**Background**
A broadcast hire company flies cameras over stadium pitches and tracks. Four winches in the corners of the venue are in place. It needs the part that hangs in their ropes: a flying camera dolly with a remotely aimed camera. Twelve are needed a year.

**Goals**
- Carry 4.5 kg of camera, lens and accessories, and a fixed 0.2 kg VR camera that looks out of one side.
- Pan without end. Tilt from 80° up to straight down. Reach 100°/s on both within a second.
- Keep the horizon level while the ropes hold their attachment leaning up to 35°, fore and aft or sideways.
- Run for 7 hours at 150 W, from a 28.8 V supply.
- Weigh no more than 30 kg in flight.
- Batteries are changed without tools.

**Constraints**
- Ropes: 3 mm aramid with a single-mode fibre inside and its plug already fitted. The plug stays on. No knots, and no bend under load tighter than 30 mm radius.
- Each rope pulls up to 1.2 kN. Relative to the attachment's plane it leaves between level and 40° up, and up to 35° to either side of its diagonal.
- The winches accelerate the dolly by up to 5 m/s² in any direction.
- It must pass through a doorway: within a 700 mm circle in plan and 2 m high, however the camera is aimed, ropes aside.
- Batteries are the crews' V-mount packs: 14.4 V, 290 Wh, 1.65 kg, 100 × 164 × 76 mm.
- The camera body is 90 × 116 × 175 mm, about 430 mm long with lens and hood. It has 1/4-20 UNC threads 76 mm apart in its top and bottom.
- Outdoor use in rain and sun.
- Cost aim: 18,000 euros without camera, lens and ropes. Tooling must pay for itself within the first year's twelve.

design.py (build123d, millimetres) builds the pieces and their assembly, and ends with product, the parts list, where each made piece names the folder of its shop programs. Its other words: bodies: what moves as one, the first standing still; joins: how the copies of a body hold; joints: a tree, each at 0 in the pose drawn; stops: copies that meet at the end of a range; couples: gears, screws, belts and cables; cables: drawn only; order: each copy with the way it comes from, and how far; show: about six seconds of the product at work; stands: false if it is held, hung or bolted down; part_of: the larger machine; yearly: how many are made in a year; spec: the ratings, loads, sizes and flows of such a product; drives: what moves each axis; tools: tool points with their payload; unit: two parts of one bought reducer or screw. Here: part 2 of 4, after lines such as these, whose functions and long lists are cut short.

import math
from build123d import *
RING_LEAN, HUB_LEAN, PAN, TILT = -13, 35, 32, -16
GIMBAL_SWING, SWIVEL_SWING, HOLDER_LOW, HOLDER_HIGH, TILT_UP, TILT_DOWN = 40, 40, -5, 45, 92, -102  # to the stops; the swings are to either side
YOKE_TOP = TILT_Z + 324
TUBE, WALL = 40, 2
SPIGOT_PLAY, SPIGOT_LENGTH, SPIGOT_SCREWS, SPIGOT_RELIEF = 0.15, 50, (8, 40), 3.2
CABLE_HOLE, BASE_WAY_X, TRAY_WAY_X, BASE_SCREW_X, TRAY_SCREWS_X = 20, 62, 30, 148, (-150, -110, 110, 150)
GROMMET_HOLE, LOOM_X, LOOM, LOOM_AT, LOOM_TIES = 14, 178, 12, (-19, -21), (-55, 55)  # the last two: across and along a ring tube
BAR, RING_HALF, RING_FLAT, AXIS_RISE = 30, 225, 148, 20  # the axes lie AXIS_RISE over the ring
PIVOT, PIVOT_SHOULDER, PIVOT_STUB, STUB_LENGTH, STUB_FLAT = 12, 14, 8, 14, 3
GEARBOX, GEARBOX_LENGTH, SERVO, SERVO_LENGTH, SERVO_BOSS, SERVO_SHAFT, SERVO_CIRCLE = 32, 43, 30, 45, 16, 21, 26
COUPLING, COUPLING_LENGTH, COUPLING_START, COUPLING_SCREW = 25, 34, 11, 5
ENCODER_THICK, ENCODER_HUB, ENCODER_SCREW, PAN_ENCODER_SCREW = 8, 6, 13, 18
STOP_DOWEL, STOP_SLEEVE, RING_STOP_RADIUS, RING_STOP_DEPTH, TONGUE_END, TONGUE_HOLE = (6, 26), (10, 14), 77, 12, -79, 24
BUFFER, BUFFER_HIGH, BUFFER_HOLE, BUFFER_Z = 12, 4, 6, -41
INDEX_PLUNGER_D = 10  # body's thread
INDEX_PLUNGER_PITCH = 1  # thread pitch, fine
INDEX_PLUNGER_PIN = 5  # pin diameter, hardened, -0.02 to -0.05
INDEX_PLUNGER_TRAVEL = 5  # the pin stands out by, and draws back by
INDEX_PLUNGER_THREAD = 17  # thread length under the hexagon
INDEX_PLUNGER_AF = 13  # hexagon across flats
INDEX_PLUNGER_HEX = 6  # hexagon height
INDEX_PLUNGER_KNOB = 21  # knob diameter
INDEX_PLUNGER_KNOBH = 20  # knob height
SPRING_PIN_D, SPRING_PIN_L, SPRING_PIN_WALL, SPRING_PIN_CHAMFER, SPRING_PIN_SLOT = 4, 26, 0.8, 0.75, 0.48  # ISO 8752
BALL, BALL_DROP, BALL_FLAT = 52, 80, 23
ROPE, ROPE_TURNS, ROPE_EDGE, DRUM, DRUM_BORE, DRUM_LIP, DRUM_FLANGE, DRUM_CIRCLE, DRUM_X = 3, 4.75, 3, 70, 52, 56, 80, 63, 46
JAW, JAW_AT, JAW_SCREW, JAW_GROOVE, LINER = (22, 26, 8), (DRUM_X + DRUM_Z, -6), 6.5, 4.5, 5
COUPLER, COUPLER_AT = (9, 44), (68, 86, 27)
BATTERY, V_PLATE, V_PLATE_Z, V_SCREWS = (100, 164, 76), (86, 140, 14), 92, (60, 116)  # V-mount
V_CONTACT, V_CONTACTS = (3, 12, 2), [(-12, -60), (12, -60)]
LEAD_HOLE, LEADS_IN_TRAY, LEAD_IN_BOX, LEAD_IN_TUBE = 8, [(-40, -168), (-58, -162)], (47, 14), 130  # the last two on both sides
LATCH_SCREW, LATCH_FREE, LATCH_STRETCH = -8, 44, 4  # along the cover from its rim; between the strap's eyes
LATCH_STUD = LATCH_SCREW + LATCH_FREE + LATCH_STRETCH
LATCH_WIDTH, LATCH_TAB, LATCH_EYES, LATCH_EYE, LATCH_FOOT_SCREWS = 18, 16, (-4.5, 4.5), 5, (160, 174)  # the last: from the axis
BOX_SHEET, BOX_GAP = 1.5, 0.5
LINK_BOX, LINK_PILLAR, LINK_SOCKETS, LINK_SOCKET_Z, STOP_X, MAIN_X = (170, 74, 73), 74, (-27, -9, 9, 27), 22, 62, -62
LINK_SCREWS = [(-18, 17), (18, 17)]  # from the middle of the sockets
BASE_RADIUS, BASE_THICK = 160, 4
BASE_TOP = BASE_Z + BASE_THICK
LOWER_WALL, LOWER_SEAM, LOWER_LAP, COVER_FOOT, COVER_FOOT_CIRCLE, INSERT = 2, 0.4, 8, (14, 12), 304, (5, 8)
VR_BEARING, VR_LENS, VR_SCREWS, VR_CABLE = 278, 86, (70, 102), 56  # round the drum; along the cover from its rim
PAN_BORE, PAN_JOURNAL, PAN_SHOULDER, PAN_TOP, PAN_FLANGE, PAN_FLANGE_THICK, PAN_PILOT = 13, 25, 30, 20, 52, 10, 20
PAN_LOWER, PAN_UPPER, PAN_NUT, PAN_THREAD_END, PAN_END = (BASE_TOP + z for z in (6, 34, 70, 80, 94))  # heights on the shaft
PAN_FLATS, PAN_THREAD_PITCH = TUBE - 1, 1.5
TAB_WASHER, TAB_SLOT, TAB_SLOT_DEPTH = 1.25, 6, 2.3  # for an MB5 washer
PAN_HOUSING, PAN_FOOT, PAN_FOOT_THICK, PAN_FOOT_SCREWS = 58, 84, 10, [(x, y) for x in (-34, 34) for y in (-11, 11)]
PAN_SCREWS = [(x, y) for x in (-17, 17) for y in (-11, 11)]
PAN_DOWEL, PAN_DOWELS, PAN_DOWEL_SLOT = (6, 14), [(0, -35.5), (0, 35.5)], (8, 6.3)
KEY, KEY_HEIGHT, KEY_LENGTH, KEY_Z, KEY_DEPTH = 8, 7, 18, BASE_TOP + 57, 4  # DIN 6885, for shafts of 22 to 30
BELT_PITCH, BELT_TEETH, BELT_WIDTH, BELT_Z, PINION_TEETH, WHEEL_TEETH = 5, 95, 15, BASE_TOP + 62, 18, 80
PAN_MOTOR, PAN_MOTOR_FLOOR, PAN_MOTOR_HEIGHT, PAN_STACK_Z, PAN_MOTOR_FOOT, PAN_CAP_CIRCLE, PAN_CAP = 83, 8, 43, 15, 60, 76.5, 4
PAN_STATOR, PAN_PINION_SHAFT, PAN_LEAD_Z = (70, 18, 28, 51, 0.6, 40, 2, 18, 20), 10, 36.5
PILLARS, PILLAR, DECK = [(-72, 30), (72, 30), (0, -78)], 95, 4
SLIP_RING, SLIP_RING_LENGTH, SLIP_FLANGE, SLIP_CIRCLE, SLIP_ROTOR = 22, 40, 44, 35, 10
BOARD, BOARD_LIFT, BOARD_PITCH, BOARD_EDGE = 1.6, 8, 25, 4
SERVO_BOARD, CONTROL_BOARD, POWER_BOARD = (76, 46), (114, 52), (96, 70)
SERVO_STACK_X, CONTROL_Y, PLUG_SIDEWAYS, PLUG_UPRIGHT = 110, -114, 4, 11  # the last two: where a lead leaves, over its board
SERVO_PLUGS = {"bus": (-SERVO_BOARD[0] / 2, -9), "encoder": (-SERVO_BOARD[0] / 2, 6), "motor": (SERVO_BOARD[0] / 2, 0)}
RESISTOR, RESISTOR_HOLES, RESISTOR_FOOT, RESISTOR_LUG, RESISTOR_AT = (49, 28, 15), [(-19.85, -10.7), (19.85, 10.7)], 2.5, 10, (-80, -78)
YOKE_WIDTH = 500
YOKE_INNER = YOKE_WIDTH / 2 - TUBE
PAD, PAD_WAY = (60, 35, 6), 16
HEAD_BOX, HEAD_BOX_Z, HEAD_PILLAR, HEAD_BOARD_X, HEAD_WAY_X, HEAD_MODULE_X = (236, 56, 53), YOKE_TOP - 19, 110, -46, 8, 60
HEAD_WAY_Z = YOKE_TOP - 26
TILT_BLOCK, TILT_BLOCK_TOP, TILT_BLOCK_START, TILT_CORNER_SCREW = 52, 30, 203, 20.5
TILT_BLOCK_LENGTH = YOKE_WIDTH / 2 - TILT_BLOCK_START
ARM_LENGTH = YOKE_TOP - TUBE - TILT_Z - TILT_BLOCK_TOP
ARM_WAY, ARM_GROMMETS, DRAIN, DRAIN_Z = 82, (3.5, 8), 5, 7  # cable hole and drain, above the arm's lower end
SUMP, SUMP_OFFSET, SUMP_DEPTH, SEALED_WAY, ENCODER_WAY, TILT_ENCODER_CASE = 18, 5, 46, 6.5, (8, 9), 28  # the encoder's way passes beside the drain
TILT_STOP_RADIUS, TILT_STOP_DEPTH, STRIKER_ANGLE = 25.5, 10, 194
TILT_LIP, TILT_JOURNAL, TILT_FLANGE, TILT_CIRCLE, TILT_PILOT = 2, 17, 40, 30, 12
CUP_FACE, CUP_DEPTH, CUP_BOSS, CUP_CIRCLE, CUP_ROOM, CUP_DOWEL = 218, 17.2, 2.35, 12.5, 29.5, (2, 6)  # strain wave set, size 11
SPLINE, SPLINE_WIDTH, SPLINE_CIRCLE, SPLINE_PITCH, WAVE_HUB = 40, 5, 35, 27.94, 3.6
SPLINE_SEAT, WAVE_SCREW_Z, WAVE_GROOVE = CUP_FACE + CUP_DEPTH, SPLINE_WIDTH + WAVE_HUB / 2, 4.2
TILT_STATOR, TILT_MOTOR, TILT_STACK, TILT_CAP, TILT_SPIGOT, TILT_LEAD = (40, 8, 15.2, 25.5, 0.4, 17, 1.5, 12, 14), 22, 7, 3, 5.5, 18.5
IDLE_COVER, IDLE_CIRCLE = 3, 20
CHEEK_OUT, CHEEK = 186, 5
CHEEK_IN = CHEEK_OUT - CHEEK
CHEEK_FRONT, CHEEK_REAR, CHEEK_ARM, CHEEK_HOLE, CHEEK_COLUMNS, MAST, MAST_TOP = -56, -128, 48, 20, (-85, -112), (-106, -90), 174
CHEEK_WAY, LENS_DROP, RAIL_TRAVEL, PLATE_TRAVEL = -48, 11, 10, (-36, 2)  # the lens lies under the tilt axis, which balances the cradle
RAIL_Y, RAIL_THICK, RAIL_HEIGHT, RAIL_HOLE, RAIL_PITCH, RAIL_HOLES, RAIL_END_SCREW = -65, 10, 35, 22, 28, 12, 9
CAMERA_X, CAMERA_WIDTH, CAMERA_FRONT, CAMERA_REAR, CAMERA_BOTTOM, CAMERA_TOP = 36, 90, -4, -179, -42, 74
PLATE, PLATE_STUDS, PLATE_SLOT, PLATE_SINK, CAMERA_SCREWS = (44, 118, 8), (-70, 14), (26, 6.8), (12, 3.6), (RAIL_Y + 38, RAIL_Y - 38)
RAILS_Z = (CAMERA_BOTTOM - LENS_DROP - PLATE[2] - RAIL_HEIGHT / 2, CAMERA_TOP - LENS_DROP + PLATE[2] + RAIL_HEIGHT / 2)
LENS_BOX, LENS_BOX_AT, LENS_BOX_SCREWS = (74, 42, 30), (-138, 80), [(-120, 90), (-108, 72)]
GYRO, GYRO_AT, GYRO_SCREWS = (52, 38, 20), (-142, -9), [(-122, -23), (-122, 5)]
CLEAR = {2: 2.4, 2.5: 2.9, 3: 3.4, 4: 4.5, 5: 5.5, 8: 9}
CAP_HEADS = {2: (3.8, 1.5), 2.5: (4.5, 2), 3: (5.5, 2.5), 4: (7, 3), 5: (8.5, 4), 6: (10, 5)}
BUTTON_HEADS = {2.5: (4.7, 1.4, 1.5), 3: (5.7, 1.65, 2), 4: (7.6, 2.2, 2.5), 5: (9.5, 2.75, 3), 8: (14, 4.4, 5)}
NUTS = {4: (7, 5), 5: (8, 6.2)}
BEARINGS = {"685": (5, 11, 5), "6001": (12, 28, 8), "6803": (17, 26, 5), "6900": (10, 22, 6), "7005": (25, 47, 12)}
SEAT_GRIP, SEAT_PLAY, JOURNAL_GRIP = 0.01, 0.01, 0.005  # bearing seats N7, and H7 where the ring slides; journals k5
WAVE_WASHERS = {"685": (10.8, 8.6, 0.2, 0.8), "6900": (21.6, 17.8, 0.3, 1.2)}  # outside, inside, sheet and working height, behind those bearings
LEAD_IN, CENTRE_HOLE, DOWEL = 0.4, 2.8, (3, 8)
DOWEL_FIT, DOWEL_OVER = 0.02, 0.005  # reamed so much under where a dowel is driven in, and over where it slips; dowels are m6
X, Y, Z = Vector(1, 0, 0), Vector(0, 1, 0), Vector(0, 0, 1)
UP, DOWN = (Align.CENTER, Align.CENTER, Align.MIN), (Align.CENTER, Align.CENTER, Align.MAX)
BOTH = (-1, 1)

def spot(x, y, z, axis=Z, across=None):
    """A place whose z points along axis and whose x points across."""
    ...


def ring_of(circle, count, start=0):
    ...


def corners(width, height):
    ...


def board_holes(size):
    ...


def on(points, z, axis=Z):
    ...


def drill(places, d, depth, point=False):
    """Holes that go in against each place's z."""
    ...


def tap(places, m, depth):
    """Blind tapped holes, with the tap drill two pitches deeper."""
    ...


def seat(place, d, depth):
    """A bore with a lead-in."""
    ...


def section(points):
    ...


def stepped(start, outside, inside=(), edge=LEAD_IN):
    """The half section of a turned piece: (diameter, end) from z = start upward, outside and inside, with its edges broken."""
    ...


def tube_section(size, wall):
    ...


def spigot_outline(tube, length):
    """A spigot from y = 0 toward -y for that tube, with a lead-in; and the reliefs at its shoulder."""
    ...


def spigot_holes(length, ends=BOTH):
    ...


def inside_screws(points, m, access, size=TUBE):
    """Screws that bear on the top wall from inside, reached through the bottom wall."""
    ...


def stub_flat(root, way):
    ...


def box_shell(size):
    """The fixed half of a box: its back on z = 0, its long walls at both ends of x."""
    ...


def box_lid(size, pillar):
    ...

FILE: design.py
def make_link_box():
    wall = LINK_BOX[1] / 2
    with BuildPart() as box:
        extrude(*box_shell(LINK_BOX), both=True)
        drill(on([(0, s * LINK_PILLAR) for s in BOTH], BOX_SHEET), CLEAR[4], BOX_SHEET)
        drill(on([(0, s * TRAY_WAY_X) for s in BOTH], BOX_SHEET), CABLE_HOLE, BOX_SHEET)
        drill([spot(wall, y, LINK_BOX[2] - LINK_SOCKET_Z, X) for y in LINK_SOCKETS], 10, BOX_SHEET)
        drill([spot(wall, y, LINK_BOX[2] - LINK_SOCKET_Z, X) for y in (STOP_X, MAIN_X)], 12.2, BOX_SHEET)
        drill([spot(wall, x, LINK_BOX[2] - LINK_SOCKET_Z - y, X) for x, y in LINK_SCREWS], CLEAR[3], BOX_SHEET)
        drill([spot(wall, s * LEAD_IN_BOX[0], LINK_BOX[2] - LEAD_IN_BOX[1], X) for s in BOTH], LEAD_HOLE, BOX_SHEET)
    return box.part


def make_link_box_lid():
    return box_lid(LINK_BOX, LINK_PILLAR)


# ---- Lower drum and pan drive

def pulley_radius(teeth):
    return teeth * BELT_PITCH / (2 * math.pi)


def belt_centres():
    big, small, c = pulley_radius(WHEEL_TEETH), pulley_radius(PINION_TEETH), 100
    for _ in range(40):
        a = math.asin((big - small) / c)
        c = (BELT_TEETH * BELT_PITCH - big * (math.pi + 2 * a) - small * (math.pi - 2 * a)) / (2 * math.cos(a))
    return c


PAN_MOTOR_Y = belt_centres()
SERVO_STACKS = [Pos(s * SERVO_STACK_X, 0) * Rot(0, 0, s * 90) for s in BOTH]
RESISTOR_PLACE = Pos(*RESISTOR_AT) * Rot(0, 0, 90)


def make_base():
    feet = [stack * Pos(h) for stack in SERVO_STACKS for h in board_holes(SERVO_BOARD)] + [RESISTOR_PLACE * Pos(h) for h in RESISTOR_HOLES]
    with BuildPart() as base:
        with BuildSketch():
            Circle(BASE_RADIUS)
            Circle(PAN_SHOULDER / 2 + 1, mode=Mode.SUBTRACT)
            with Locations(*[(x, y + PAN_MOTOR_Y) for x, y in ring_of(PAN_MOTOR_FOOT, 4, 45)]):
                SlotCenterToCenter(5, CLEAR[4], rotation=90, mode=Mode.SUBTRACT)  # to tighten the belt
            with Locations(*[(s * BASE_WAY_X, 0) for s in BOTH]):
                Circle(CABLE_HOLE / 2, mode=Mode.SUBTRACT)
            with Locations(PAN_DOWELS[1]):
                SlotOverall(*PAN_DOWEL_SLOT, rotation=90, mode=Mode.SUBTRACT)  # the front dowel sets the housing and takes the belt's pull; the rear one only clocks it
        extrude(amount=BASE_THICK)
        drill(on(PAN_FOOT_SCREWS + [(s * BASE_SCREW_X, 0) for s in BOTH], BASE_THICK), CLEAR[5], BASE_THICK)
        drill(on(ring_of(COVER_FOOT_CIRCLE, 4, 45), BASE_THICK), CLEAR[4], BASE_THICK)
        drill(on(PAN_DOWELS[:1], BASE_THICK), PAN_DOWEL[0] + DOWEL_FIT, BASE_THICK)
        drill(on(PILLARS, BASE_THICK), 4, BASE_THICK)
        drill(on([(f.position.X, f.position.Y) for f in feet] + [(x, y + CONTROL_Y) for x, y in board_holes(CONTROL_BOARD)], BASE_THICK), 3, BASE_THICK)
    return base.part


def make_pan_housing():
    """Two angular contact bearings sit back to back on its shoulder."""
    _, d, width = BEARINGS["7005"]
    top = PAN_UPPER + width - BASE_TOP
    with BuildPart() as housing:
        revolve(stepped(0, [(PAN_FOOT, PAN_FOOT_THICK), (PAN_HOUSING, top)], [(d - SEAT_GRIP, PAN_LOWER + width - BASE_TOP), (d - 6, PAN_UPPER - BASE_TOP), (d - SEAT_GRIP, top)]), Axis.Z)
        drill(on(PAN_FOOT_SCREWS, PAN_FOOT_THICK), 5, PAN_FOOT_THICK)
        drill(on(PAN_DOWELS, PAN_FOOT_THICK), PAN_DOWEL[0] - DOWEL_FIT, PAN_FOOT_THICK)
    return housing.part


def make_pan_spacer(stock=0):
    """Between the inner rings. Its faces are ground to its own housing's measured shoulder within 0.005, so that the nut gives the pair its own preload."""
    end = PAN_UPPER - PAN_LOWER - BEARINGS["7005"][2] + stock
    with BuildPart() as spacer:
        revolve(stepped(-stock, [(PAN_SHOULDER + 1, end)], [(PAN_JOURNAL + 0.1, end)], edge=LEAD_IN + stock), Axis.Z)
    return spacer.part


def make_pan_shaft():
    """z is the height over the yoke. M25 x 1.5 for the KM5 nut, slotted for its washer's tab; keyway for an 8 x 7 key."""
    steps = [(PAN_PILOT - 0.03, YOKE_TOP), (PAN_FLANGE, YOKE_TOP + PAN_FLANGE_THICK), (PAN_SHOULDER, PAN_LOWER), (PAN_JOURNAL, PAN_NUT - 3), (PAN_JOURNAL - 2.2, PAN_NUT), (PAN_JOURNAL, PAN_THREAD_END), (PAN_TOP - 0.02, PAN_END)]
    with BuildPart() as shaft:
        revolve(stepped(0.2 - WALL, [(d, z - YOKE_TOP) for d, z in steps], [(PAN_BORE, PAN_END - YOKE_TOP)]), Axis.Z)
        with Locations(*[(0, s * (PAN_FLATS + PAN_FLANGE) / 2, 0) for s in BOTH]):
            Box(PAN_FLANGE, PAN_FLANGE, PAN_FLANGE_THICK, align=UP, mode=Mode.SUBTRACT)
        drill(on(PAN_SCREWS, PAN_FLANGE_THICK), 5, PAN_FLANGE_THICK)
        with BuildSketch(Plane((0, PAN_JOURNAL / 2 - KEY_DEPTH, KEY_Z - YOKE_TOP), Z, Y)):
            SlotOverall(KEY_LENGTH, KEY)
        extrude(amount=KEY_DEPTH, mode=Mode.SUBTRACT)
        with BuildSketch(Plane((0, TAB_SLOT_DEPTH - PAN_JOURNAL / 2, PAN_THREAD_END - YOKE_TOP), Z, -Y)):
            SlotCenterToCenter(2 * (PAN_THREAD_END - PAN_NUT), TAB_SLOT)
        extrude(amount=TAB_SLOT_DEPTH, mode=Mode.SUBTRACT)
    return shaft.part


def make_pan_motor_housing():
    _, d, width = BEARINGS["6900"]
    inside = [(d - 4, PAN_MOTOR_FLOOR - width), (d - SEAT_GRIP, PAN_MOTOR_FLOOR), (PAN_STATOR[0] - 2.5, PAN_STACK_Z), (PAN_STATOR[0] + 0.05, PAN_MOTOR_HEIGHT)]
    with BuildPart() as housing:
        revolve(stepped(0, [(PAN_MOTOR, PAN_MOTOR_HEIGHT)], inside), Axis.Z)
        drill(on(ring_of(PAN_MOTOR_FOOT, 4, 45), PAN_MOTOR_FLOOR), 4, PAN_MOTOR_FLOOR)
        tap(on(ring_of(PAN_CAP_CIRCLE, 4, 45), PAN_MOTOR_HEIGHT), 3, 7)
        drill([spot(-PAN_MOTOR / 2, 0, PAN_LEAD_Z, -X)], 6, 8)
    return housing.part


def make_pan_motor_cap():
    """Its bearing slides in the seat, under a wave washer; the housing's bearing locates the rotor."""
    (_, d, width), washer = BEARINGS["6900"], WAVE_WASHERS["6900"][3]
    top = PAN_CAP + washer
    with BuildPart() as cap:
        revolve(stepped(-4, [(d + 8, -2), (PAN_STATOR[0], 0), (PAN_MOTOR, PAN_CAP), (d + 8, top)], [(d + SEAT_PLAY, width - 4 + washer), (d - 4, top)]), Axis.Z)
        drill(on(ring_of(PAN_CAP_CIRCLE, 4, 45), PAN_CAP), CLEAR[3], PAN_CAP)
    return cap.part


def make_pan_rotor_shaft():
    """z is the height over the base."""
    d, _, width = BEARINGS["6900"]
    rotor, top = PAN_STACK_Z - 2, BELT_Z - BASE_TOP + 19
    steps = [(d + JOURNAL_GRIP, PAN_MOTOR_FLOOR), (d + 3, rotor - 2), (PAN_STATOR[5] + 3, rotor), (PAN_STATOR[5] - 0.03, rotor + PAN_STATOR[1] + 4), (d + 3, PAN_MOTOR_HEIGHT - 4), (d + JOURNAL_GRIP, top)]
    with BuildPart() as shaft:
        revolve(stepped(PAN_MOTOR_FLOOR - width, steps), Axis.Z)
        with Locations((0, d / 2 - 1, top)):
            Box(d, d, 20, align=(Align.CENTER, Align.MIN, Align.CENTER), mode=Mode.SUBTRACT)
    return shaft.part


def make_slip_ring_deck():
    with BuildPart() as deck:
        with BuildSketch():
            Circle(34)
            for x, y in PILLARS:
                SlotCenterPoint((x / 2, y / 2), (x, y), 18)
            Circle(PAN_BORE / 2 + 2, mode=Mode.SUBTRACT)
        extrude(amount=DECK)
        drill(on(PILLARS, DECK), CLEAR[4], DECK)
        drill(on([(s * PAN_ENCODER_SCREW, PAN_ENCODER_SCREW) for s in BOTH] + ring_of(SLIP_CIRCLE, 3, 90), DECK), 3, DECK)
    return deck.part


def bare_board(size, pegs=()):
    with BuildPart() as board:
        Box(*size, BOARD, align=UP)
        drill(on(board_holes(size), BOARD), 3.2, BOARD)
        if pegs:
            drill(on(pegs, BOARD), 3, BOARD)
    return board.part


def make_servo_board():
    """With holes for the pegs of its two Micro-Fit 3.0 sockets."""
    (x, y), (far, _) = SERVO_PLUGS["bus"], SERVO_PLUGS["motor"]
    return bare_board(SERVO_BOARD, [(x + 4.6, y), *[(far - 4.6, s * 2.35) for s in BOTH]])


def make_control_board():
    return bare_board(CONTROL_BOARD)


def make_power_board():
    return bare_board(POWER_BOARD)


# ---- Yoke and tilt drive

def make_yoke_bridge():
    with BuildPart() as tube:
        extrude(Plane.YZ * tube_section(TUBE, WALL), YOKE_INNER, both=True)
        spigot_holes(2 * YOKE_INNER)
        inside_screws(PAN_SCREWS, 5, 10)
        drill([spot(0, 0, TUBE / 2)], PAN_PILOT, WALL)
        for side, d in ((-1, CLEAR[4]), (1, 8)):
            drill([spot(s * HEAD_PILLAR, side * TUBE / 2, HEAD_BOX_Z - YOKE_TOP + TUBE / 2, Y * side) for s in BOTH], d, WALL)
        drill([spot(HEAD_WAY_X, -TUBE / 2, HEAD_WAY_Z - YOKE_TOP + TUBE / 2, -Y)], CABLE_HOLE, WALL)
    return tube.part


def make_bridge_pad():
    with BuildPart() as pad:
        with BuildSketch():
            RectangleRounded(*PAD[:2], 3)
        extrude(amount=PAD[2])
        drill(on(PAN_SCREWS, PAD[2]), CLEAR[5], PAD[2])
        drill([spot(0, 0, PAD[2])], PAD_WAY, PAD[2])
    return pad.part


def make_yoke_arm():
    """+x is its lower end; +z faces to the right, and has the drain."""
    with BuildPart() as tube:
        extrude(Plane.YZ * tube_section(TUBE, WALL), ARM_LENGTH / 2, both=True)
        spigot_holes(ARM_LENGTH)
        drill([spot(ARM_LENGTH / 2 - ARM_WAY, -TUBE / 2, 0, -Y)], GROMMET_HOLE, WALL)
        drill([spot(ARM_LENGTH / 2 - DRAIN_Z, 0, TUBE / 2)], DRAIN, WALL)
    return tube.part


def make_head_box():
    with BuildPart() as box:
        extrude(*box_shell(HEAD_BOX), both=True)
        drill(on([(0, s * HEAD_PILLAR) for s in BOTH], BOX_SHEET), CLEAR[4], BOX_SHEET)
        drill([spot(HEAD_BOX_Z - HEAD_WAY_Z, HEAD_WAY_X, BOX_SHEET)], CABLE_HOLE, BOX_SHEET)
        drill(on([(y, x + at) for at in (HEAD_BOARD_X, HEAD_MODULE_X) for x, y in board_holes(SERVO_BOARD)], BOX_SHEET), 4.2, BOX_SHEET)
    return box.part


def make_head_box_lid():
    return box_lid(HEAD_BOX, HEAD_PILLAR)


def tilt_outline(top=TILT_BLOCK / 2):
    with BuildSketch() as outline:
        with Locations((0, (top - TILT_BLOCK / 2) / 2)):
            Rectangle(TILT_BLOCK, top + TILT_BLOCK / 2)
        chamfer(outline.vertices(), 3)
    return outline.sketch


TILT_SCREWS = corners(2 * TILT_CORNER_SCREW, 2 * TILT_CORNER_SCREW)


SPIGOT_TOP = spot(0, TILT_BLOCK_TOP + SPIGOT_LENGTH, -TUBE / 2, Y)
ENCODER_WAY_TOP = spot(ENCODER_WAY[0], TILT_BLOCK_TOP + SPIGOT_LENGTH, -ENCODER_WAY[1], Y)


def polar(radius, angle):
    return radius * math.cos(math.radians(angle)), radius * math.sin(math.radians(angle))


def tilt_stops():
    """In the tilt block's inner face: where the striker's head meets their sleeves at both ends of the tilt."""
    beyond = 2 * math.degrees(math.asin((STOP_SLEEVE[0] + CAP_HEADS[6][0]) / 4 / TILT_STOP_RADIUS))
    return [spot(*polar(TILT_STOP_RADIUS, 180 - STRIKER_ANGLE - end - s * beyond), -TILT_BLOCK_LENGTH, -Z) for s, end in zip(BOTH, (TILT_DOWN, TILT_UP))]


def tilt_block(room, drain):
    """z = 0 is its outer face, flush with the arm. Water in the arm runs into the spigot's sump and out of the drain; no way leads from there to the bores."""
    out, half = YOKE_WIDTH / 2, TUBE / 2 - WALL - SPIGOT_PLAY
    with BuildPart() as block:
        extrude(tilt_outline(TILT_BLOCK_TOP), -TILT_BLOCK_LENGTH)
        extrude(Pos(0, TILT_BLOCK_TOP, -TUBE / 2) * Rot(0, 0, 180) * spigot_outline(TUBE, SPIGOT_LENGTH), half, both=True)
        seat(Pos(0, 0, 0), SPLINE, out - SPLINE_SEAT)
        seat(Pos(0, 0, SPLINE_SEAT - out), room, SPLINE_SEAT - CUP_FACE + 1)
        seat(Pos(0, 0, CUP_FACE - 1 - out), BEARINGS["6803"][1] - SEAT_GRIP, CUP_FACE - 1 - TILT_BLOCK_START - TILT_LIP)
        drill([Pos(0, 0, 0)], 23, TILT_BLOCK_LENGTH)
        tap(on(TILT_SCREWS, 0), 3, 8)
        drill([spot(half, TILT_BLOCK_TOP + y, -TUBE / 2, X) for y in SPIGOT_SCREWS], 5, 2 * half)
        drill([Pos(0, 0, -SUMP_OFFSET) * SPIGOT_TOP], SUMP, SUMP_DEPTH, True)
        drill([spot(0, TILT_BLOCK_TOP + DRAIN_Z, drain * half - TUBE / 2, Z * drain)], DRAIN - 1, half + drain * SUMP_OFFSET)
    return block.part


def make_tilt_block():
    """It takes the reducer and carries the tilt's stops."""
    with BuildPart() as block:
        add(tilt_block(CUP_ROOM, -1))
        tap(on(ring_of(SPLINE_CIRCLE, 6), SPLINE_SEAT - YOKE_WIDTH / 2), 2.5, 6)
        drill(tilt_stops(), STOP_DOWEL[0] - DOWEL_FIT, TILT_STOP_DEPTH + 1)
    return block.part


def make_idle_block():
    """Its bore centres the encoder, whose lead has the wide room in front of that and leaves by a sealed way."""
    with BuildPart() as block:
        add(tilt_block(TILT_ENCODER_CASE, 1))
        drill([ENCODER_WAY_TOP], SEALED_WAY, TILT_BLOCK_TOP + SPIGOT_LENGTH - SPLINE / 2 + 5)
    return block.part


def make_tilt_shaft():
    """z is the distance from the yoke's middle. Grooved for a DIN 471 clip, size 17."""
    first = TILT_BLOCK_START + TILT_LIP
    clip = first + 2 * BEARINGS["6803"][2]
    steps = [(TILT_PILOT - 0.02, CHEEK_OUT), (TILT_FLANGE, CHEEK_OUT + 6), (TILT_JOURNAL + 2.5, first), (TILT_JOURNAL + JOURNAL_GRIP, clip), (16.2, clip + 1.1), (TILT_JOURNAL + JOURNAL_GRIP, CUP_FACE), (6.98, CUP_FACE + 2)]
    with BuildPart() as shaft:
        revolve(stepped(CHEEK_OUT - 3, steps, edge=0.3), Axis.Z)
        drill(on(ring_of(TILT_CIRCLE, 4, 45), CHEEK_OUT + 6), 4, 6)
        tap(on(ring_of(CUP_CIRCLE, 6), CUP_FACE), 2, 6.5)
        drill(on(ring_of(CUP_CIRCLE, 3, 30), CUP_FACE), CUP_DOWEL[0] - DOWEL_FIT, CUP_DOWEL[1] - CUP_BOSS + 1)
    return shaft.part


def make_tilt_motor_housing():
    d = BEARINGS["685"][1]
    with BuildPart() as housing:
        extrude(tilt_outline(), TILT_MOTOR)
        Cylinder(SPLINE / 2 - 0.01, TILT_SPIGOT, align=DOWN)
        top = spot(0, 0, TILT_MOTOR)
        seat(top, TILT_STATOR[0] + 0.05, TILT_MOTOR - TILT_STACK)
        drill([top], TILT_STATOR[0] - 2, TILT_MOTOR - 2.5)
        seat(spot(0, 0, 2.5), d - SEAT_GRIP, TILT_SPIGOT + 0.5)
        drill([top], d - 2, TILT_MOTOR + TILT_SPIGOT)
        drill(on(TILT_SCREWS, TILT_MOTOR), CLEAR[3], TILT_MOTOR)
        drill([spot(TILT_BLOCK / 2, 0, TILT_LEAD - 1, X)], SEALED_WAY, 8)
    return housing.part


def make_tilt_motor_cap():
    """Its bearing slides in the seat, under a wave washer; the housing's bearing locates the rotor."""
    (_, d, width), washer = BEARINGS["685"], WAVE_WASHERS["685"][3]
    with BuildPart() as cap:
        extrude(tilt_outline(), TILT_CAP)
        Cylinder(TILT_STATOR[0] / 2, 1, align=DOWN)
        Cylinder(d / 2 + 3, width - 1, align=DOWN)
        seat(spot(0, 0, 1 - width, -Z), d + SEAT_PLAY, width + washer)
        drill(on(TILT_SCREWS, TILT_CAP), CLEAR[3], TILT_CAP)
    return cap.part


def make_tilt_rotor_shaft():
    """z = 0 is the tilt block's outer face. The wave generator's set screws seat in the groove, which holds it both ways."""
    d, width = BEARINGS["685"][0] + JOURNAL_GRIP, BEARINGS["685"][2]
    rotor, groove = TILT_STACK - 2, SPLINE_SEAT - YOKE_WIDTH / 2 + WAVE_SCREW_Z
    steps = [(d, groove - 1.05), (WAVE_GROOVE, groove + 1.05), (d, 2 - TILT_SPIGOT + width), (d + 1.6, rotor - 1.5), (TILT_STATOR[5] + 2, rotor), (TILT_STATOR[5] - 0.03, rotor + TILT_STATOR[1] + 3), (d + 1.6, TILT_MOTOR + 1 - width), (d, TILT_MOTOR + 1)]
    with BuildPart() as shaft:
        revolve(stepped(SPLINE_SEAT - YOKE_WIDTH / 2, steps, edge=0.3), Axis.Z)
    return shaft.part


def make_idle_cover():
    with BuildPart() as cover:
        extrude(tilt_outline(), IDLE_COVER)
        drill(on(TILT_SCREWS, IDLE_COVER), CLEAR[3], IDLE_COVER)
        drill(on(ring_of(IDLE_CIRCLE, 6), IDLE_COVER), CLEAR[2.5], IDLE_COVER)
    return cover.part


# ---- Cradle

def cheek(mast, screws):
    """x runs along the lens and y up; the tilt axis is the origin."""
    reach = RAIL_END_SCREW + RAIL_TRAVEL
    low, high = RAILS_Z[0] - reach - 6, RAILS_Z[1] + reach + 6
    with BuildPart() as plate:
        with BuildSketch() as outline:
            Polygon((CHEEK_FRONT, low), (CHEEK_FRONT, high), (CHEEK_REAR, high), (CHEEK_REAR, low + 45), (CHEEK_REAR + 45, low), align=None)
            fillet(outline.vertices(), 4)
            SlotCenterPoint((CHEEK_FRONT / 2, 0), (0, 0), CHEEK_ARM)
            if mast:
                SlotCenterPoint((sum(MAST) / 2, (high + MAST_TOP) / 2 - 8), (sum(MAST) / 2, MAST_TOP - 8), MAST[1] - MAST[0])
            with Locations(*[(RAIL_Y, z) for z in RAILS_Z]):
                SlotCenterToCenter(2 * reach, CLEAR[5], 90, mode=Mode.SUBTRACT)  # the rails are set to the camera's height, and to balance it
        extrude(amount=CHEEK)
        rows = [RAIL_PITCH * k + 2 - LENS_DROP for k in range(-2, 3)]
        drill(on([(CHEEK_COLUMNS[0], y) for y in rows] + [(CHEEK_COLUMNS[1], y) for y in rows[1:]] + [(CHEEK_WAY, 0)], CHEEK), CHEEK_HOLE, CHEEK)
        drill([spot(0, 0, CHEEK)], TILT_PILOT, CHEEK)
        drill(on(ring_of(TILT_CIRCLE, 4, 45), CHEEK), CLEAR[4], CHEEK)
        if screws:
            drill(on(screws, CHEEK), CLEAR[4], CHEEK)
        if mast:
            drill(on([(sum(MAST) / 2, MAST_TOP - 8 - 13 * k) for k in range(4)], CHEEK), 6.5, CHEEK)  # to tie cables to
            drill([spot(*polar(TILT_STOP_RADIUS, STRIKER_ANGLE), CHEEK)], 6, CHEEK)
    return plate.part


def make_left_cheek():
    return cheek(True, [])


def make_right_cheek():
    return cheek(False, LENS_BOX_SCREWS + GYRO_SCREWS)


def make_cradle_rail():
    with BuildPart() as rail:
        Box(2 * CHEEK_IN, RAIL_HEIGHT, RAIL_THICK)
        with GridLocations(RAIL_PITCH, 0, RAIL_HOLES, 1):
            Hole(RAIL_HOLE / 2)
        tap([spot(s * CHEEK_IN, y * RAIL_END_SCREW, 0, X * s) for s in BOTH for y in BOTH], 5, 13)
        with BuildSketch(Plane.XZ):
            with Locations(*[(x + sum(PLATE_TRAVEL) / 2, 0) for x in PLATE_STUDS]):
                SlotCenterToCenter(PLATE_TRAVEL[1] - PLATE_TRAVEL[0], CLEAR[5])  # to bring the head's weight onto the pan axis
        extrude(amount=RAIL_HEIGHT, both=True, mode=Mode.SUBTRACT)
    return rail.part


def make_camera_plate():
    """The camera slides along the slots to balance it; 1/4-20 UNC camera screws, sunk in its top. The rail crosses at y = 0."""
    with BuildPart() as plate:
        with BuildSketch() as outline:
            SlotCenterPoint((sum(PLATE_STUDS) / 2, 0), (PLATE_STUDS[0], 0), 2 * RAIL_THICK)
            with Locations((CAMERA_X, 0)):
                RectangleRounded(*PLATE[:2], 6)
            fillet([v for v in outline.vertices() if abs(v.X - CAMERA_X + PLATE[0] / 2) < 0.1 and abs(v.Y) < 2 * RAIL_THICK], 6)
            with Locations(*[(CAMERA_X, y - RAIL_Y) for y in CAMERA_SCREWS]):
                SlotOverall(*PLATE_SLOT, rotation=90, mode=Mode.SUBTRACT)
        extrude(amount=PLATE[2])
        with BuildSketch(Plane.XY.offset(PLATE[2])):
            with Locations(*[(CAMERA_X, y - RAIL_Y) for y in CAMERA_SCREWS]):
                SlotCenterToCenter(PLATE_SLOT[0] - PLATE_SLOT[1], PLATE_SINK[0], 90)
        extrude(amount=-PLATE_SINK[1], mode=Mode.SUBTRACT)
        drill(on([(x, 0) for x in PLATE_STUDS], PLATE[2]), 5, PLATE[2])
    return plate.part


# ---- Bought parts

def hex_socket(z, across, depth):
    with BuildSketch(Plane.XY.offset(z)) as key:
        RegularPolygon(across / 2, 6, major_radius=False)
    return extrude(key.sketch, -depth, mode=Mode.SUBTRACT)


def make_cap_screw(m, length):
    d, key = CAP_HEADS[m]
    with BuildPart() as screw:
        revolve(section([(0, -length), (0.38 * m, -length), (m / 2, 0.12 * m - length), (m / 2, 0), (d / 2, 0), (d / 2, 0.9 * m), (0.45 * d, m), (0, m)]), Axis.Z)
        hex_socket(m, key, 0.55 * m)
    return screw.part


def make_button_screw(m, length, head=None):
    d, high, key = head or BUTTON_HEADS[m]
    with BuildPart() as screw:
        revolve(section([(0, -length), (0.38 * m, -length), (m / 2, 0.12 * m - length), (m / 2, 0), (d / 2, 0), (d / 2, 0.15 * high), (0.45 * d, 0.4 * high), (0.22 * d, high), (0, high)]), Axis.Z)
        hex_socket(high, key * 0.9, 0.6 * high)
    return screw.part


def make_set_screw(m, length):
    with BuildPart() as screw:
        revolve(section([(0, -length), (0.38 * m, -length), (m / 2, 0.12 * m - length), (m / 2, 0), (0, 0)]), Axis.Z)
        hex_socket(0, m / 2, 0.4 * length)
    return screw.part


def make_nut(m, across, high):
    with BuildPart() as nut:
        with BuildSketch():
            RegularPolygon(across / 2, 6, major_radius=False)
        extrude(amount=high * 0.7 if m in NUTS else high)
        Cylinder(across * 0.47, high, align=UP)
        Hole(m / 2)
    return nut.part


def make_rod(d, low, high, bore=0):
    with BuildPart() as rod:
        revolve(stepped(low, [(d, high)], [(bore, high)] if bore else (), 0.2), Axis.Z)
    return rod.part


def make_dowel(d, length):
    with BuildPart() as pin:
        revolve(stepped(0, [(d + DOWEL_OVER, length)], edge=d / 10), Axis.Z)
    return pin.part


def make_rope_liner():
    """Bonded into the jaw's groove; the rope is pressed in through its slit."""
    with BuildPart() as liner:
        Cylinder(LINER / 2, JAW[1] + 2)
        Hole(ROPE / 2)
        Box(LINER, 0.2, JAW[1] + 2, align=(Align.MIN, Align.CENTER, Align.CENTER), mode=Mode.SUBTRACT)
    return liner.part


def make_fibre_coupler():
    """A sleeve with the two plugs that meet in it."""
    d, half = COUPLER[0], COUPLER[1] / 2
    with BuildPart() as coupler:
        revolve(stepped(-half, [(d / 2, 8 - half), (d - 1, -6), (d, 6), (d - 1, half - 8), (d / 2, half)], [(1.6, half)], 0.5), Axis.Z)
    return coupler.part


def make_buffer():
    with BuildPart() as buffer:
        revolve(stepped(-WALL - 3, [(BUFFER_HOLE + 1.6, -WALL), (BUFFER_HOLE, 0), (BUFFER, BUFFER_HIGH)], edge=0.7), Axis.Z)
    return buffer.part

def make_index_plunger_body():
    with BuildPart() as body:
        Cylinder(INDEX_PLUNGER_D / 2, INDEX_PLUNGER_THREAD, align=(Align.CENTER, Align.CENTER, Align.MAX))
        chamfer(body.edges().group_by(Axis.Z)[0], 0.6 * INDEX_PLUNGER_PITCH)
        with BuildSketch():
            RegularPolygon(INDEX_PLUNGER_AF / 2, 6, major_radius=False)
        extrude(amount=INDEX_PLUNGER_HEX)
        Cylinder(INDEX_PLUNGER_PIN / 2 + 0.03, 4 * INDEX_PLUNGER_THREAD, mode=Mode.SUBTRACT)
    return body.part


def make_index_plunger_plunger():
    low, r = INDEX_PLUNGER_HEX + 0.3, INDEX_PLUNGER_KNOB / 2  # the knob's underside
    with BuildPart() as plunger:
        with Locations((0, 0, -INDEX_PLUNGER_THREAD - INDEX_PLUNGER_TRAVEL)):
            Cylinder(INDEX_PLUNGER_PIN / 2, INDEX_PLUNGER_THREAD + INDEX_PLUNGER_TRAVEL + low + 1, align=(Align.CENTER, Align.CENTER, Align.MIN))
        chamfer(plunger.edges().group_by(Axis.Z)[0], 0.08 * INDEX_PLUNGER_PIN)
        with BuildSketch(Plane.XZ):
            with BuildLine():
                neck = Spline((0.62 * r, low), (0.94 * r, low + 0.55 * INDEX_PLUNGER_KNOBH), tangents=((-0.1, 1), (1, 0.9)))
                rim = ThreePointArc(neck @ 1, (r, low + 0.65 * INDEX_PLUNGER_KNOBH), (0.93 * r, low + 0.76 * INDEX_PLUNGER_KNOBH))
                crown = Spline(rim @ 1, (0, low + INDEX_PLUNGER_KNOBH), tangents=((-0.6, 0.5), (-1, 0)))
                Polyline(crown @ 1, (0, low), neck @ 0)
            make_face()
        revolve(axis=Axis.Z)
    return plunger.part


def make_spring_pin(length):
    with BuildPart() as pin:
        with Locations((0, 0, -length / 2)):
            Cylinder(SPRING_PIN_D / 2, length)
            chamfer(pin.edges().filter_by(GeomType.CIRCLE), SPRING_PIN_CHAMFER, 0.5 * SPRING_PIN_WALL)
            Cylinder(SPRING_PIN_D / 2 - SPRING_PIN_WALL, length, mode=Mode.SUBTRACT)
        with Locations((0, -SPRING_PIN_D / 2, -length / 2)):
            Box(SPRING_PIN_SLOT, SPRING_PIN_D, length, mode=Mode.SUBTRACT)
    return pin.part


def make_flanged(d, length, bore, flange, thick):
    """A bush or sleeve that goes down from its flange on z = 0."""
    with BuildPart() as bush:
        revolve(stepped(-length, [(d, 0), (flange, thick)], [(bore, thick)], 0.3), Axis.Z)
    return bush.part


def make_cable_tie():
    """Round a ring tube, which runs along z, and the loom at its inner lower edge."""
    with BuildPart() as tie:
        with BuildSketch():
            for grow, mode in ((1.3, Mode.ADD), (0, Mode.SUBTRACT)):
                (x, y), r, half = LOOM_AT, LOOM / 2 + grow, BAR / 2 + grow
                Polygon((half, -half), (half, half), (-half, half), (x - r, y + r / 3), (x - r, y - r / 2), (x - r / 2, y - r), (x + r / 3, y - r), align=None, mode=mode)
        extrude(amount=2.4, both=True)
    return tie.part


def make_frame_tie():
    """Round a frame tube, which runs along z."""
    with BuildPart() as tie:
        with BuildSketch():
            RectangleRounded(TUBE + 2.6, TUBE + 2.6, 2.3)
            RectangleRounded(TUBE, TUBE, 1, mode=Mode.SUBTRACT)
        extrude(amount=2.4, both=True)
        with Locations((0, TUBE / 2, 0)):
            Box(7, 5, 8, align=(Align.CENTER, Align.MIN, Align.CENTER))
    return tie.part


def make_standoff(m, length, stud=True):
    """Its stud, or its second thread, is at z = 0."""
    with BuildPart() as post:
        with BuildSketch():
            RegularPolygon((5.5 if m == 3 else 7) / 2, 6, major_radius=False)
        extrude(amount=length)
        drill([spot(0, 0, length)], m, 3 * m - 3)
        if stud:
            Cylinder(m / 2, 6, align=DOWN)
        else:
            drill([spot(0, 0, 0, -Z)], m, 3 * m - 3)
    return post.part


def make_bearing_ring(name, outer):
    d, big, width = BEARINGS[name]
    return make_rod(big, 0, width, d + 0.38 * (big - d)) if outer else make_rod(d + 0.32 * (big - d), 0, width, d)


def make_wave_washer(outside, inside, sheet, high):
    """Three waves, pressed down to its working height."""
    rim = lambda d: Edge.make_spline([(*polar(d / 2, a), (high - sheet) / 2 * (1 + math.cos(math.radians(3 * a)))) for a in range(0, 360, 10)], periodic=True)
    with BuildPart() as washer:
        extrude(Face.make_surface_from_curves(rim(inside), rim(outside)), sheet, dir=Z)
    return washer.part


def make_e_clip():
    with BuildPart() as clip:
        with BuildSketch():
            Circle(6)
            Circle(3, mode=Mode.SUBTRACT)
            Rectangle(12, 5.2, align=(Align.MIN, Align.CENTER), mode=Mode.SUBTRACT)
        extrude(amount=0.7)
    return clip.part


def make_circlip():
    with BuildPart() as clip:
        with BuildSketch():
            with Locations((0, 0.4)):
                Circle(10)
            with Locations((0, -9.5)):
                RectangleRounded(10, 3.6, 1)
            Circle(8.1, mode=Mode.SUBTRACT)
            Rectangle(3.3, 14, align=(Align.CENTER, Align.MAX), mode=Mode.SUBTRACT)
            with Locations((-3.3, -9.7), (3.3, -9.7)):
                Circle(0.85, mode=Mode.SUBTRACT)
        extrude(amount=1)
    return clip.part


def make_tube_plug():
    with BuildPart() as plug:
        with BuildSketch():
            RectangleRounded(BAR, BAR, 1.5)
        extrude(amount=1.8)
        Box(BAR - 2 * WALL, BAR - 2 * WALL, 4, align=DOWN)  # its ribs are 0.5 larger until pressed in
    return plug.part


def make_grommet(bore):
    with BuildPart() as grommet:
        revolve(stepped(-WALL - 2, [(GROMMET_HOLE + 1.6, -WALL), (GROMMET_HOLE, 0), (GROMMET_HOLE + 4, 2)], [(bore, 2)], 0.6), Axis.Z)
    return grommet.part


def make_cable_sleeve(hole):
    with BuildPart() as sleeve:
        revolve(stepped(-6, [(hole + 0.6, 0), (hole + 4, 1.5)], [(hole - 3, 1.5)], 0.6), Axis.Z)
    return sleeve.part


def make_gear_motor():
    """The gearbox's face is z = 0; the plug stands out to +x."""
    back = -GEARBOX_LENGTH - SERVO_LENGTH
    with BuildPart() as motor:
        revolve(stepped(back, [(SERVO, back + 11), (SERVO - 1, back + 12), (SERVO, -GEARBOX_LENGTH), (GEARBOX, 0), (SERVO_BOSS - 0.05, 2)]), Axis.Z)
        drill([spot(0, 0, 2)], PIVOT_STUB + 0.1, 10)
        drill(on(ring_of(SERVO_CIRCLE, 4), 0), 3, 7)
        with Locations((SERVO / 2, 0, back + 19)):
            Box(2, 8, 10)
    return motor.part


def make_gear_motor_shaft():
    with BuildPart() as shaft:
        revolve(stepped(-8, [(PIVOT_STUB - 0.02, SERVO_SHAFT)]), Axis.Z)
        stub_flat(SERVO_SHAFT - STUB_LENGTH, 1)
    return shaft.part


def make_coupling():
    """Two hubs and their spider as one piece; the bores are flatted like the shafts."""
    with BuildPart() as coupling:
        revolve(stepped(0, [(COUPLING, 11), (COUPLING - 1, 12), (COUPLING, COUPLING_LENGTH - 12), (COUPLING - 1, COUPLING_LENGTH - 11), (COUPLING, COUPLING_LENGTH)], [(PIVOT_STUB, COUPLING_LENGTH)], 0.3), Axis.Z)
        with Locations((0, STUB_FLAT + 0.02, 0)):
            Box(PIVOT_STUB, 2, COUPLING_LENGTH - 1.5, align=(Align.CENTER, Align.MIN, Align.MIN))
        with Locations((0, 0, COUPLING_LENGTH / 2)):
            with PolarLocations(COUPLING / 2, 4, 45):
                Box(1, 4, COUPLING_LENGTH - 24, mode=Mode.SUBTRACT)
        drill([spot(0, COUPLING / 2, z, Y) for z in (COUPLING_SCREW, COUPLING_LENGTH - COUPLING_SCREW)], 4, COUPLING / 2)
    return coupling.part


def make_encoder(bore, screw):
    with BuildPart() as case:
        with BuildSketch():
            RectangleRounded(2 * screw + 8, 2 * screw + 8, 3)
            Circle(bore / 2 + 2.7, mode=Mode.SUBTRACT)
        extrude(amount=ENCODER_THICK)
        holes = on([(s * screw, screw) for s in BOTH], ENCODER_THICK)
        drill(holes, CLEAR[3], ENCODER_THICK)
        drill(holes, 6, 3)
    return case.part


def make_encoder_hub(bore):
    top = ENCODER_THICK + ENCODER_HUB
    with BuildPart() as hub:
        revolve(stepped(1, [(bore + 5.2, ENCODER_THICK + 0.5), (bore + 8, top)], [(bore + 0.01, top)], 0.3), Axis.Z)
        drill([spot(0, bore / 2 + 4, top - 2.75, Y)], 3, 6)
    return hub.part


def make_ball():
    with BuildPart() as ball:
        Sphere(BALL / 2)
        split(bisect_by=Plane.XY.offset(BALL_FLAT), keep=Keep.BOTTOM)
        drill([spot(0, 0, BALL_FLAT)], 8, 15)
    return ball.part


def v_wedge(top, z):
    """The V-mount's wedge, from its point up to y = top."""
    with BuildSketch(Plane.XY.offset(z)) as wedge:
        Polygon((-8, -22), (8, -22), (8 + (top + 22) / 4, top), (-8 - (top + 22) / 4, top), align=None)
    return wedge.sketch


def make_v_plate():
    thick = V_PLATE[2]
    with BuildPart() as plate:
        with BuildSketch():
            RectangleRounded(*V_PLATE[:2], 6)
        extrude(amount=thick)
        extrude(v_wedge(V_PLATE[1] / 2 + 1, thick), -4, taper=-25, mode=Mode.SUBTRACT)
        with Locations((0, 25.5, thick - 4)):
            Box(10, 3, 0.6, align=UP)  # the sprung catch
        with Locations(*on(V_CONTACTS, thick)):
            Box(*V_CONTACT, align=DOWN, mode=Mode.SUBTRACT)
        drill(on(corners(*V_SCREWS), thick), CLEAR[3], thick)
        drill(on(corners(*V_SCREWS), thick), 6.5, thick - 5)
    return plate.part


def make_v_contact():
    with BuildPart() as blade:
        Box(*V_CONTACT[:2], 2 * V_CONTACT[2])
    return blade.part


def make_battery():
    with BuildPart() as battery:
        Box(*BATTERY, align=UP)
        fillet(battery.edges().filter_by(Axis.Z), 8)
        chamfer(battery.faces().sort_by(Axis.Z)[-1].edges(), 4)
        extrude(v_wedge(22, 0), -4, taper=-25)
        with Locations(*[(x, y - V_CONTACT[1]) for x, y in V_CONTACTS]):
            Box(V_CONTACT[0], 3 * V_CONTACT[1] + 1, V_CONTACT[2], align=UP, mode=Mode.SUBTRACT)
    return battery.part


def make_latch():
    """A rubber strap, drawn stretched: its eye is pulled up over the keeper by the tab, and bears on it."""
    with BuildPart() as latch:
        with BuildSketch():
            with Locations((0, LATCH_SCREW)):
                RectangleRounded(LATCH_WIDTH, 14, 3)
            SlotCenterPoint((0, (LATCH_SCREW + LATCH_STUD) / 2), (0, LATCH_STUD), 11)
            with Locations((0, LATCH_STUD)):
                Circle(11)
        extrude(amount=6)
        with BuildSketch(Plane.XY.offset(6)):
            SlotCenterPoint((0, LATCH_STUD + LATCH_TAB / 2), (0, LATCH_STUD), 12)
        extrude(amount=-3)
        drill(on([(x, LATCH_SCREW) for x in LATCH_EYES], 6), LATCH_EYE, 6)
        drill([spot(0, LATCH_STUD - 0.4, 6)], 8, 6)
    return latch.part


def make_keeper():
    with BuildPart() as keeper:
        revolve(stepped(-8, [(4, 0), (8, 6), (10.5, 9.5)], edge=0.8), Axis.Z)
    return keeper.part


def make_transceiver():
    """Its front is z = 0, with the four fibre sockets on y = 0."""
    with BuildPart() as unit:
        with Locations((0, 6, 0)):
            Box(76, 36, 52, align=DOWN)
        with Locations(*[(x, 0, 0) for x in LINK_SOCKETS]):
            Cylinder(4.7, 10, align=UP)
        drill(on([(x, 0) for x in LINK_SOCKETS], 10), 3, 6)
        drill(on(LINK_SCREWS, 0), 3, 7)
    return unit.part


def make_push_switch():
    with BuildPart() as switch:
        revolve(stepped(-26, [(10, -12), (12, 0), (15, 2), (9.5, 5)]), Axis.Z)
    return switch.part


def make_vr_camera():
    """Its back is z = 0 and its lens the z axis."""
    with BuildPart() as unit:
        with BuildSketch():
            RectangleRounded(64, 66, 24)
        extrude(amount=36)
        fillet(unit.faces().sort_by(Axis.Z)[-1].edges(), 6)
        with Locations((0, -50, 0)):
            Box(58, 44, 32, align=UP)
        drill([spot(0, 0, 36)], 40, 2)
        drill(on([(0, z - VR_LENS) for z in VR_SCREWS], 0, -Z), 4, 9)
    return unit.part


def make_fisheye():
    with BuildPart() as lens:
        with BuildSketch(Plane.XZ):
            with BuildLine():
                Polyline((0, 50), (0, 34), (20, 34), (20, 40), (17, 41))
                RadiusArc((17, 41), (0, 50), -20.6)
            make_face()
        revolve(axis=Axis.Z)
    return lens.part


def make_key():
    with BuildPart() as key:
        with BuildSketch():
            SlotOverall(KEY_LENGTH, KEY)
        extrude(amount=KEY_HEIGHT)
    return key.part


def make_tab_washer():
    """Its inner tab lies in the shaft's slot; one tooth is bent up into a slot of the nut."""
    with BuildPart() as washer:
        with BuildSketch():
            Circle(16)
            with PolarLocations(18, 13, 90):
                Rectangle(6, 4.6)
            Circle(PAN_JOURNAL / 2 + 0.1, mode=Mode.SUBTRACT)
            with Locations((0, -PAN_JOURNAL / 2)):
                Rectangle(TAB_SLOT - 1, 4)
            with Locations((0, 17.1 + TAB_WASHER)):
                Rectangle(6, 6, align=(Align.CENTER, Align.MIN), mode=Mode.SUBTRACT)
        extrude(amount=TAB_WASHER)
        with Locations((0, 17.1, 0)):
            Box(4.6, TAB_WASHER, 4.5, align=(Align.CENTER, Align.MIN, Align.MIN))
    return washer.part


def make_lock_nut():
    with BuildPart() as nut:
        revolve(stepped(0, [(38, 7)], [(PAN_JOURNAL, 7)], 1), Axis.Z)
        with PolarLocations(19, 4):
            Box(4, 5, 14, mode=Mode.SUBTRACT)
    return nut.part


def pulley_rim(teeth):
    """HTD 5M."""
    with BuildSketch() as rim:
        Circle(pulley_radius(teeth) - 0.58)
        with PolarLocations(pulley_radius(teeth) - 0.5, teeth):
            SlotCenterToCenter(1.2, 3.3, mode=Mode.SUBTRACT)
    return rim.sketch


def make_pan_wheel():
    low, high = PAN_UPPER + BEARINGS["7005"][2] - BELT_Z, PAN_NUT - BELT_Z
    with BuildPart() as wheel:
        extrude(pulley_rim(WHEEL_TEETH), BELT_WIDTH / 2 + 1, both=True)
        drill([spot(0, 0, BELT_WIDTH + 2), spot(0, 0, -BELT_WIDTH - 2, -Z)], 2 * pulley_radius(WHEEL_TEETH) - 13, BELT_WIDTH)
        revolve(stepped(low, [(31.5, low + 2), (42, high)]), Axis.Z)
        drill([spot(0, 0, high)], PAN_JOURNAL, high - low)
        drill(on(ring_of(78, 6), high), 26, high - low)
        with Locations((0, PAN_JOURNAL / 2, 0)):
            Box(KEY, 2 * (KEY_HEIGHT - KEY_DEPTH) + 0.6, 40, mode=Mode.SUBTRACT)
    return wheel.part


def make_pan_pinion():
    half = BELT_WIDTH / 2 + 1
    with BuildPart() as pinion:
        extrude(pulley_rim(PINION_TEETH), half, both=True)
        with Locations((0, 0, half + 0.75), (0, 0, -half - 0.75)):
            Cylinder(16, 1.5)
        Cylinder(10, half + 9.5, align=UP)
        Hole(PAN_PINION_SHAFT / 2 + 0.005)
        drill([spot(0, 10, half + 5.5, Y)], 4, 8)
    return pinion.part


BELT_SLOPE = math.asin((pulley_radius(WHEEL_TEETH) - pulley_radius(PINION_TEETH)) / PAN_MOTOR_Y)
BELT_RUN = PAN_MOTOR_Y * math.cos(BELT_SLOPE)
BELT_PHASE = pulley_radius(WHEEL_TEETH) * (math.pi - BELT_SLOPE - math.radians(PAN)) % BELT_PITCH
PINION_TURN = 180 - math.degrees(BELT_SLOPE + (BELT_PHASE - BELT_RUN) / pulley_radius(PINION_TEETH))


def belt_point(s, h):
    """The point s along the belt, clockwise from where it leaves the wheel, and h outside its pitch line."""
    big, small, a = pulley_radius(WHEEL_TEETH), pulley_radius(PINION_TEETH), BELT_SLOPE
    s, wrap = s % (BELT_TEETH * BELT_PITCH), small * (math.pi - 2 * a)
    if s < BELT_RUN:
        return (big + h) * math.sin(a) + s * math.cos(a), (big + h) * math.cos(a) - s * math.sin(a)
    if s < BELT_RUN + wrap:
        t = math.pi / 2 - a - (s - BELT_RUN) / small
        return PAN_MOTOR_Y + (small + h) * math.cos(t), (small + h) * math.sin(t)
    s -= BELT_RUN + wrap
    if s < BELT_RUN:
        return PAN_MOTOR_Y + (small + h) * math.sin(a) - s * math.cos(a), -(small + h) * math.cos(a) - s * math.sin(a)
    t = a - math.pi / 2 - (s - BELT_RUN) / big
    return (big + h) * math.cos(t), (big + h) * math.sin(t)


def make_belt():
    tooth, back = [(-1.6, -0.53), (-0.75, -2.45), (0.75, -2.45), (1.6, -0.53)], 1.17
    top, end = belt_point(0, back), belt_point(BELT_RUN, back)
    with BuildPart() as belt:
        with BuildSketch():
            with BuildLine():
                Line(top, end)
                ThreePointArc(end, (PAN_MOTOR_Y + pulley_radius(PINION_TEETH) + back, 0), (end[0], -end[1]))
                Line((end[0], -end[1]), (top[0], -top[1]))
                ThreePointArc((top[0], -top[1]), (-pulley_radius(WHEEL_TEETH) - back, 0), top)
            make_face()
            Polygon(*[belt_point(BELT_PHASE + k * BELT_PITCH + u, h) for k in range(BELT_TEETH) for u, h in tooth][::-1], align=None, mode=Mode.SUBTRACT)
        extrude(amount=BELT_WIDTH / 2, both=True)
    return belt.part


def make_stator_stack(d, stack, length, bore, gap, shaft, rim, slots, poles):
    with BuildPart() as core:
        Cylinder(d / 2, stack, align=UP)
        Hole(bore / 2)
        with PolarLocations(bore / 2, slots):
            Box(2.4, 1.2, stack, align=UP, mode=Mode.SUBTRACT)
    return core.part


def make_stator_windings(d, stack, length, bore, gap, shaft, rim, slots, poles):
    tall = (length - stack) / 2
    with BuildPart() as coils:
        for z in (-tall, stack):
            revolve(stepped(z, [(d - 2 * rim, z + tall)], [(bore + 2.6, z + tall)], 1), Axis.Z)
        with Locations((0, 0, -tall), (0, 0, stack + tall)):
            with PolarLocations((d + bore) / 4, slots):
                Box(d - bore, 0.8, 1.5 * tall, mode=Mode.SUBTRACT)
    return coils.part


def make_rotor(d, stack, length, bore, gap, shaft, rim, slots, poles):
    with BuildPart() as rotor:
        with Locations((0, 0, stack / 2)):
            Cylinder(bore / 2 - gap, stack + 4)
            Hole(shaft / 2)
            with PolarLocations(bore / 2 - gap, poles):
                Box((bore - shaft) / 2 - gap, 0.5, stack + 4, mode=Mode.SUBTRACT)
    return rotor.part


def make_slip_ring():
    with BuildPart() as stator:
        revolve(stepped(0, [(SLIP_FLANGE, 3), (SLIP_RING, SLIP_RING_LENGTH)]), Axis.Z)
        drill([spot(0, 0, 0, -Z)], SLIP_ROTOR + 0.2, 12)
        drill(on(ring_of(SLIP_CIRCLE, 3, 90), 3), CLEAR[3], 3)
    return stator.part


def make_module(size, holes, m):
    """A closed unit with feet on z = 0, or with tapped holes there."""
    with BuildPart() as unit:
        with BuildSketch():
            RectangleRounded(*size[:2], 3)
        extrude(amount=size[2])
        if m == 3:
            drill(on(holes, size[2]), CLEAR[3], size[2])
            with Locations(*on(holes, BOARD)):
                Box(9, 9, size[2], align=UP, mode=Mode.SUBTRACT)
        else:
            chamfer(unit.faces().sort_by(Axis.Z)[-1].edges(), 1.5)
            drill(on(holes, 0, -Z), m, 8)
    return unit.part


def make_brake_resistor():
    """Its lugs stand out of both ends."""
    length, width, high = RESISTOR
    with BuildPart() as resistor:
        Box(length, high, high, align=UP)
        chamfer(resistor.edges().filter_by(Axis.X).group_by(Axis.Z)[-1], 3)
        with Locations(*[(x, math.copysign(width / 4, y)) for x, y in RESISTOR_HOLES]):
            Box(length - 2 * RESISTOR_HOLES[1][0], width / 2, RESISTOR_FOOT, align=UP)
        with Locations(spot(0, 0, high / 2, X)):
            Cylinder(1.5, length + 2 * RESISTOR_LUG)
        drill(on(RESISTOR_HOLES, RESISTOR_FOOT), 3.2, RESISTOR_FOOT)
    return resistor.part


def make_circular_spline():
    with BuildPart() as ring:
        revolve(stepped(0, [(SPLINE, SPLINE_WIDTH)], [(SPLINE_PITCH + 0.06, SPLINE_WIDTH)], 0.3), Axis.Z)
        drill(on(ring_of(SPLINE_CIRCLE, 6), SPLINE_WIDTH), CLEAR[2.5], SPLINE_WIDTH)
    return ring.part


def make_flexspline():
    r, t, low, boss = 0.4965 * SPLINE_PITCH, 0.012 * SPLINE_PITCH, -CUP_DEPTH, 8.75
    with BuildPart() as cup:
        revolve(section([(3.5, low), (boss, low), (boss, low + t / 2), (r - 4 * t, low + t / 2), (r - t / 2, low + 4 * t), (r - t / 2, -t), (r, 0), (r, SPLINE_WIDTH), (r - 1.5 * t, SPLINE_WIDTH),
                         (r - 1.5 * t, low + 4.5 * t), (r - 4.5 * t, low + 1.5 * t), (boss, low + 1.5 * t), (boss, low + CUP_BOSS), (3.5, low + CUP_BOSS)]), Axis.Z)
        drill(on(ring_of(CUP_CIRCLE, 6), low + CUP_BOSS), CLEAR[2], CUP_BOSS)
        drill(on(ring_of(CUP_CIRCLE, 3, 30), low + CUP_BOSS), CUP_DOWEL[0] + DOWEL_OVER, CUP_BOSS)
    return cup.part


def make_wave_generator():
    top = SPLINE_WIDTH + WAVE_HUB
    with BuildPart() as plug:
        revolve(stepped(0, [(0.95 * SPLINE_PITCH, SPLINE_WIDTH - 0.3), (12.5, top)], [(5.01, top)], 0.3), Axis.Z)
        drill([spot(0, 6.25, top - WAVE_HUB / 2, Y), spot(6.25, 0, top - WAVE_HUB / 2, X)], 2, 5)
    return plug.part


def make_tilt_encoder():
    """It hangs on the idle cover, which is z = 0."""
    with BuildPart() as case:
        revolve(stepped(CUP_FACE + 6 - YOKE_WIDTH / 2, [(TILT_ENCODER_CASE - 0.03, 0)]), Axis.Z)
        drill([spot(0, 0, CUP_FACE + 6 - YOKE_WIDTH / 2, -Z)], 8, 4.2)
        drill(on(ring_of(IDLE_CIRCLE, 6), 0), 2.5, 7)
    return case.part


def make_encoder_magnet():
    with BuildPart() as carrier:
        revolve(stepped(0, [(17, CUP_BOSS), (7.8, 10)], edge=0.2), Axis.Z)
        drill([spot(0, 0, 0, -Z)], 7, 2.1)
        drill(on(ring_of(CUP_CIRCLE, 2), CUP_BOSS), CLEAR[2], CUP_BOSS)
    return carrier.part


def make_lever():
    with BuildPart() as lever:
        revolve(stepped(-RAIL_HEIGHT - PLATE[2] + 0.5, [(5, 0), (10, 6), (13, 26)], edge=0.6), Axis.Z)
        with BuildSketch(Plane.XZ):
            Polygon((-5, 24), (5, 24), (11, 50), (0, 52), align=None)
        extrude(amount=3, both=True)
    return lever.part


def make_camera():
    """A 2/3 inch box camera with a B4 mount; the lens axis is y."""
    length, high = CAMERA_FRONT - CAMERA_REAR, CAMERA_TOP - CAMERA_BOTTOM
    with BuildPart() as camera:
        with Locations((0, CAMERA_REAR, CAMERA_BOTTOM)):
            Box(CAMERA_WIDTH, length, high, align=(Align.CENTER, Align.MIN, Align.MIN))
        chamfer(camera.edges().filter_by(Axis.X).group_by(Axis.Y)[-1].sort_by(Axis.Z)[-1], 16)
        fillet(camera.edges().filter_by(Axis.Y), 4)
        rear = Plane(spot(0, CAMERA_REAR, 0, -Y))
        with BuildSketch(rear):
            with Locations((0, CAMERA_BOTTOM + high / 2)):
                RectangleRounded(CAMERA_WIDTH - 8, high - 8, 2)
        extrude(amount=-2, mode=Mode.SUBTRACT)  # the sunk socket panel
        with Locations(rear.offset(-2)):
            with Locations(*[(-30, 60 - 13 * k) for k in range(4)]):
                Box(12, 5, 4, align=UP)  # buttons
            with Locations((-26, -4), (-26, -22), (-4, -4), (-4, -22)):
                Cylinder(5, 14, align=UP)  # BNC sockets
            with Locations((22, -18)):
                Cylinder(11, 8, align=UP)  # four-pin XLR for 12 V
            with Locations((16, 18)):
                Box(38, 16, 18, align=UP)  # remote plug
        with Locations(spot(-CAMERA_WIDTH / 2, CAMERA_REAR + 45, CAMERA_TOP - 25, -X)):
            with GridLocations(6, 0, 8, 1):
                Box(2.5, 24, 2, mode=Mode.SUBTRACT)  # vents
        drill([spot(0, y, z, Z * s) for y in CAMERA_SCREWS for s, z in ((-1, CAMERA_BOTTOM), (1, CAMERA_TOP))], 6.35, 7)
    return camera.part
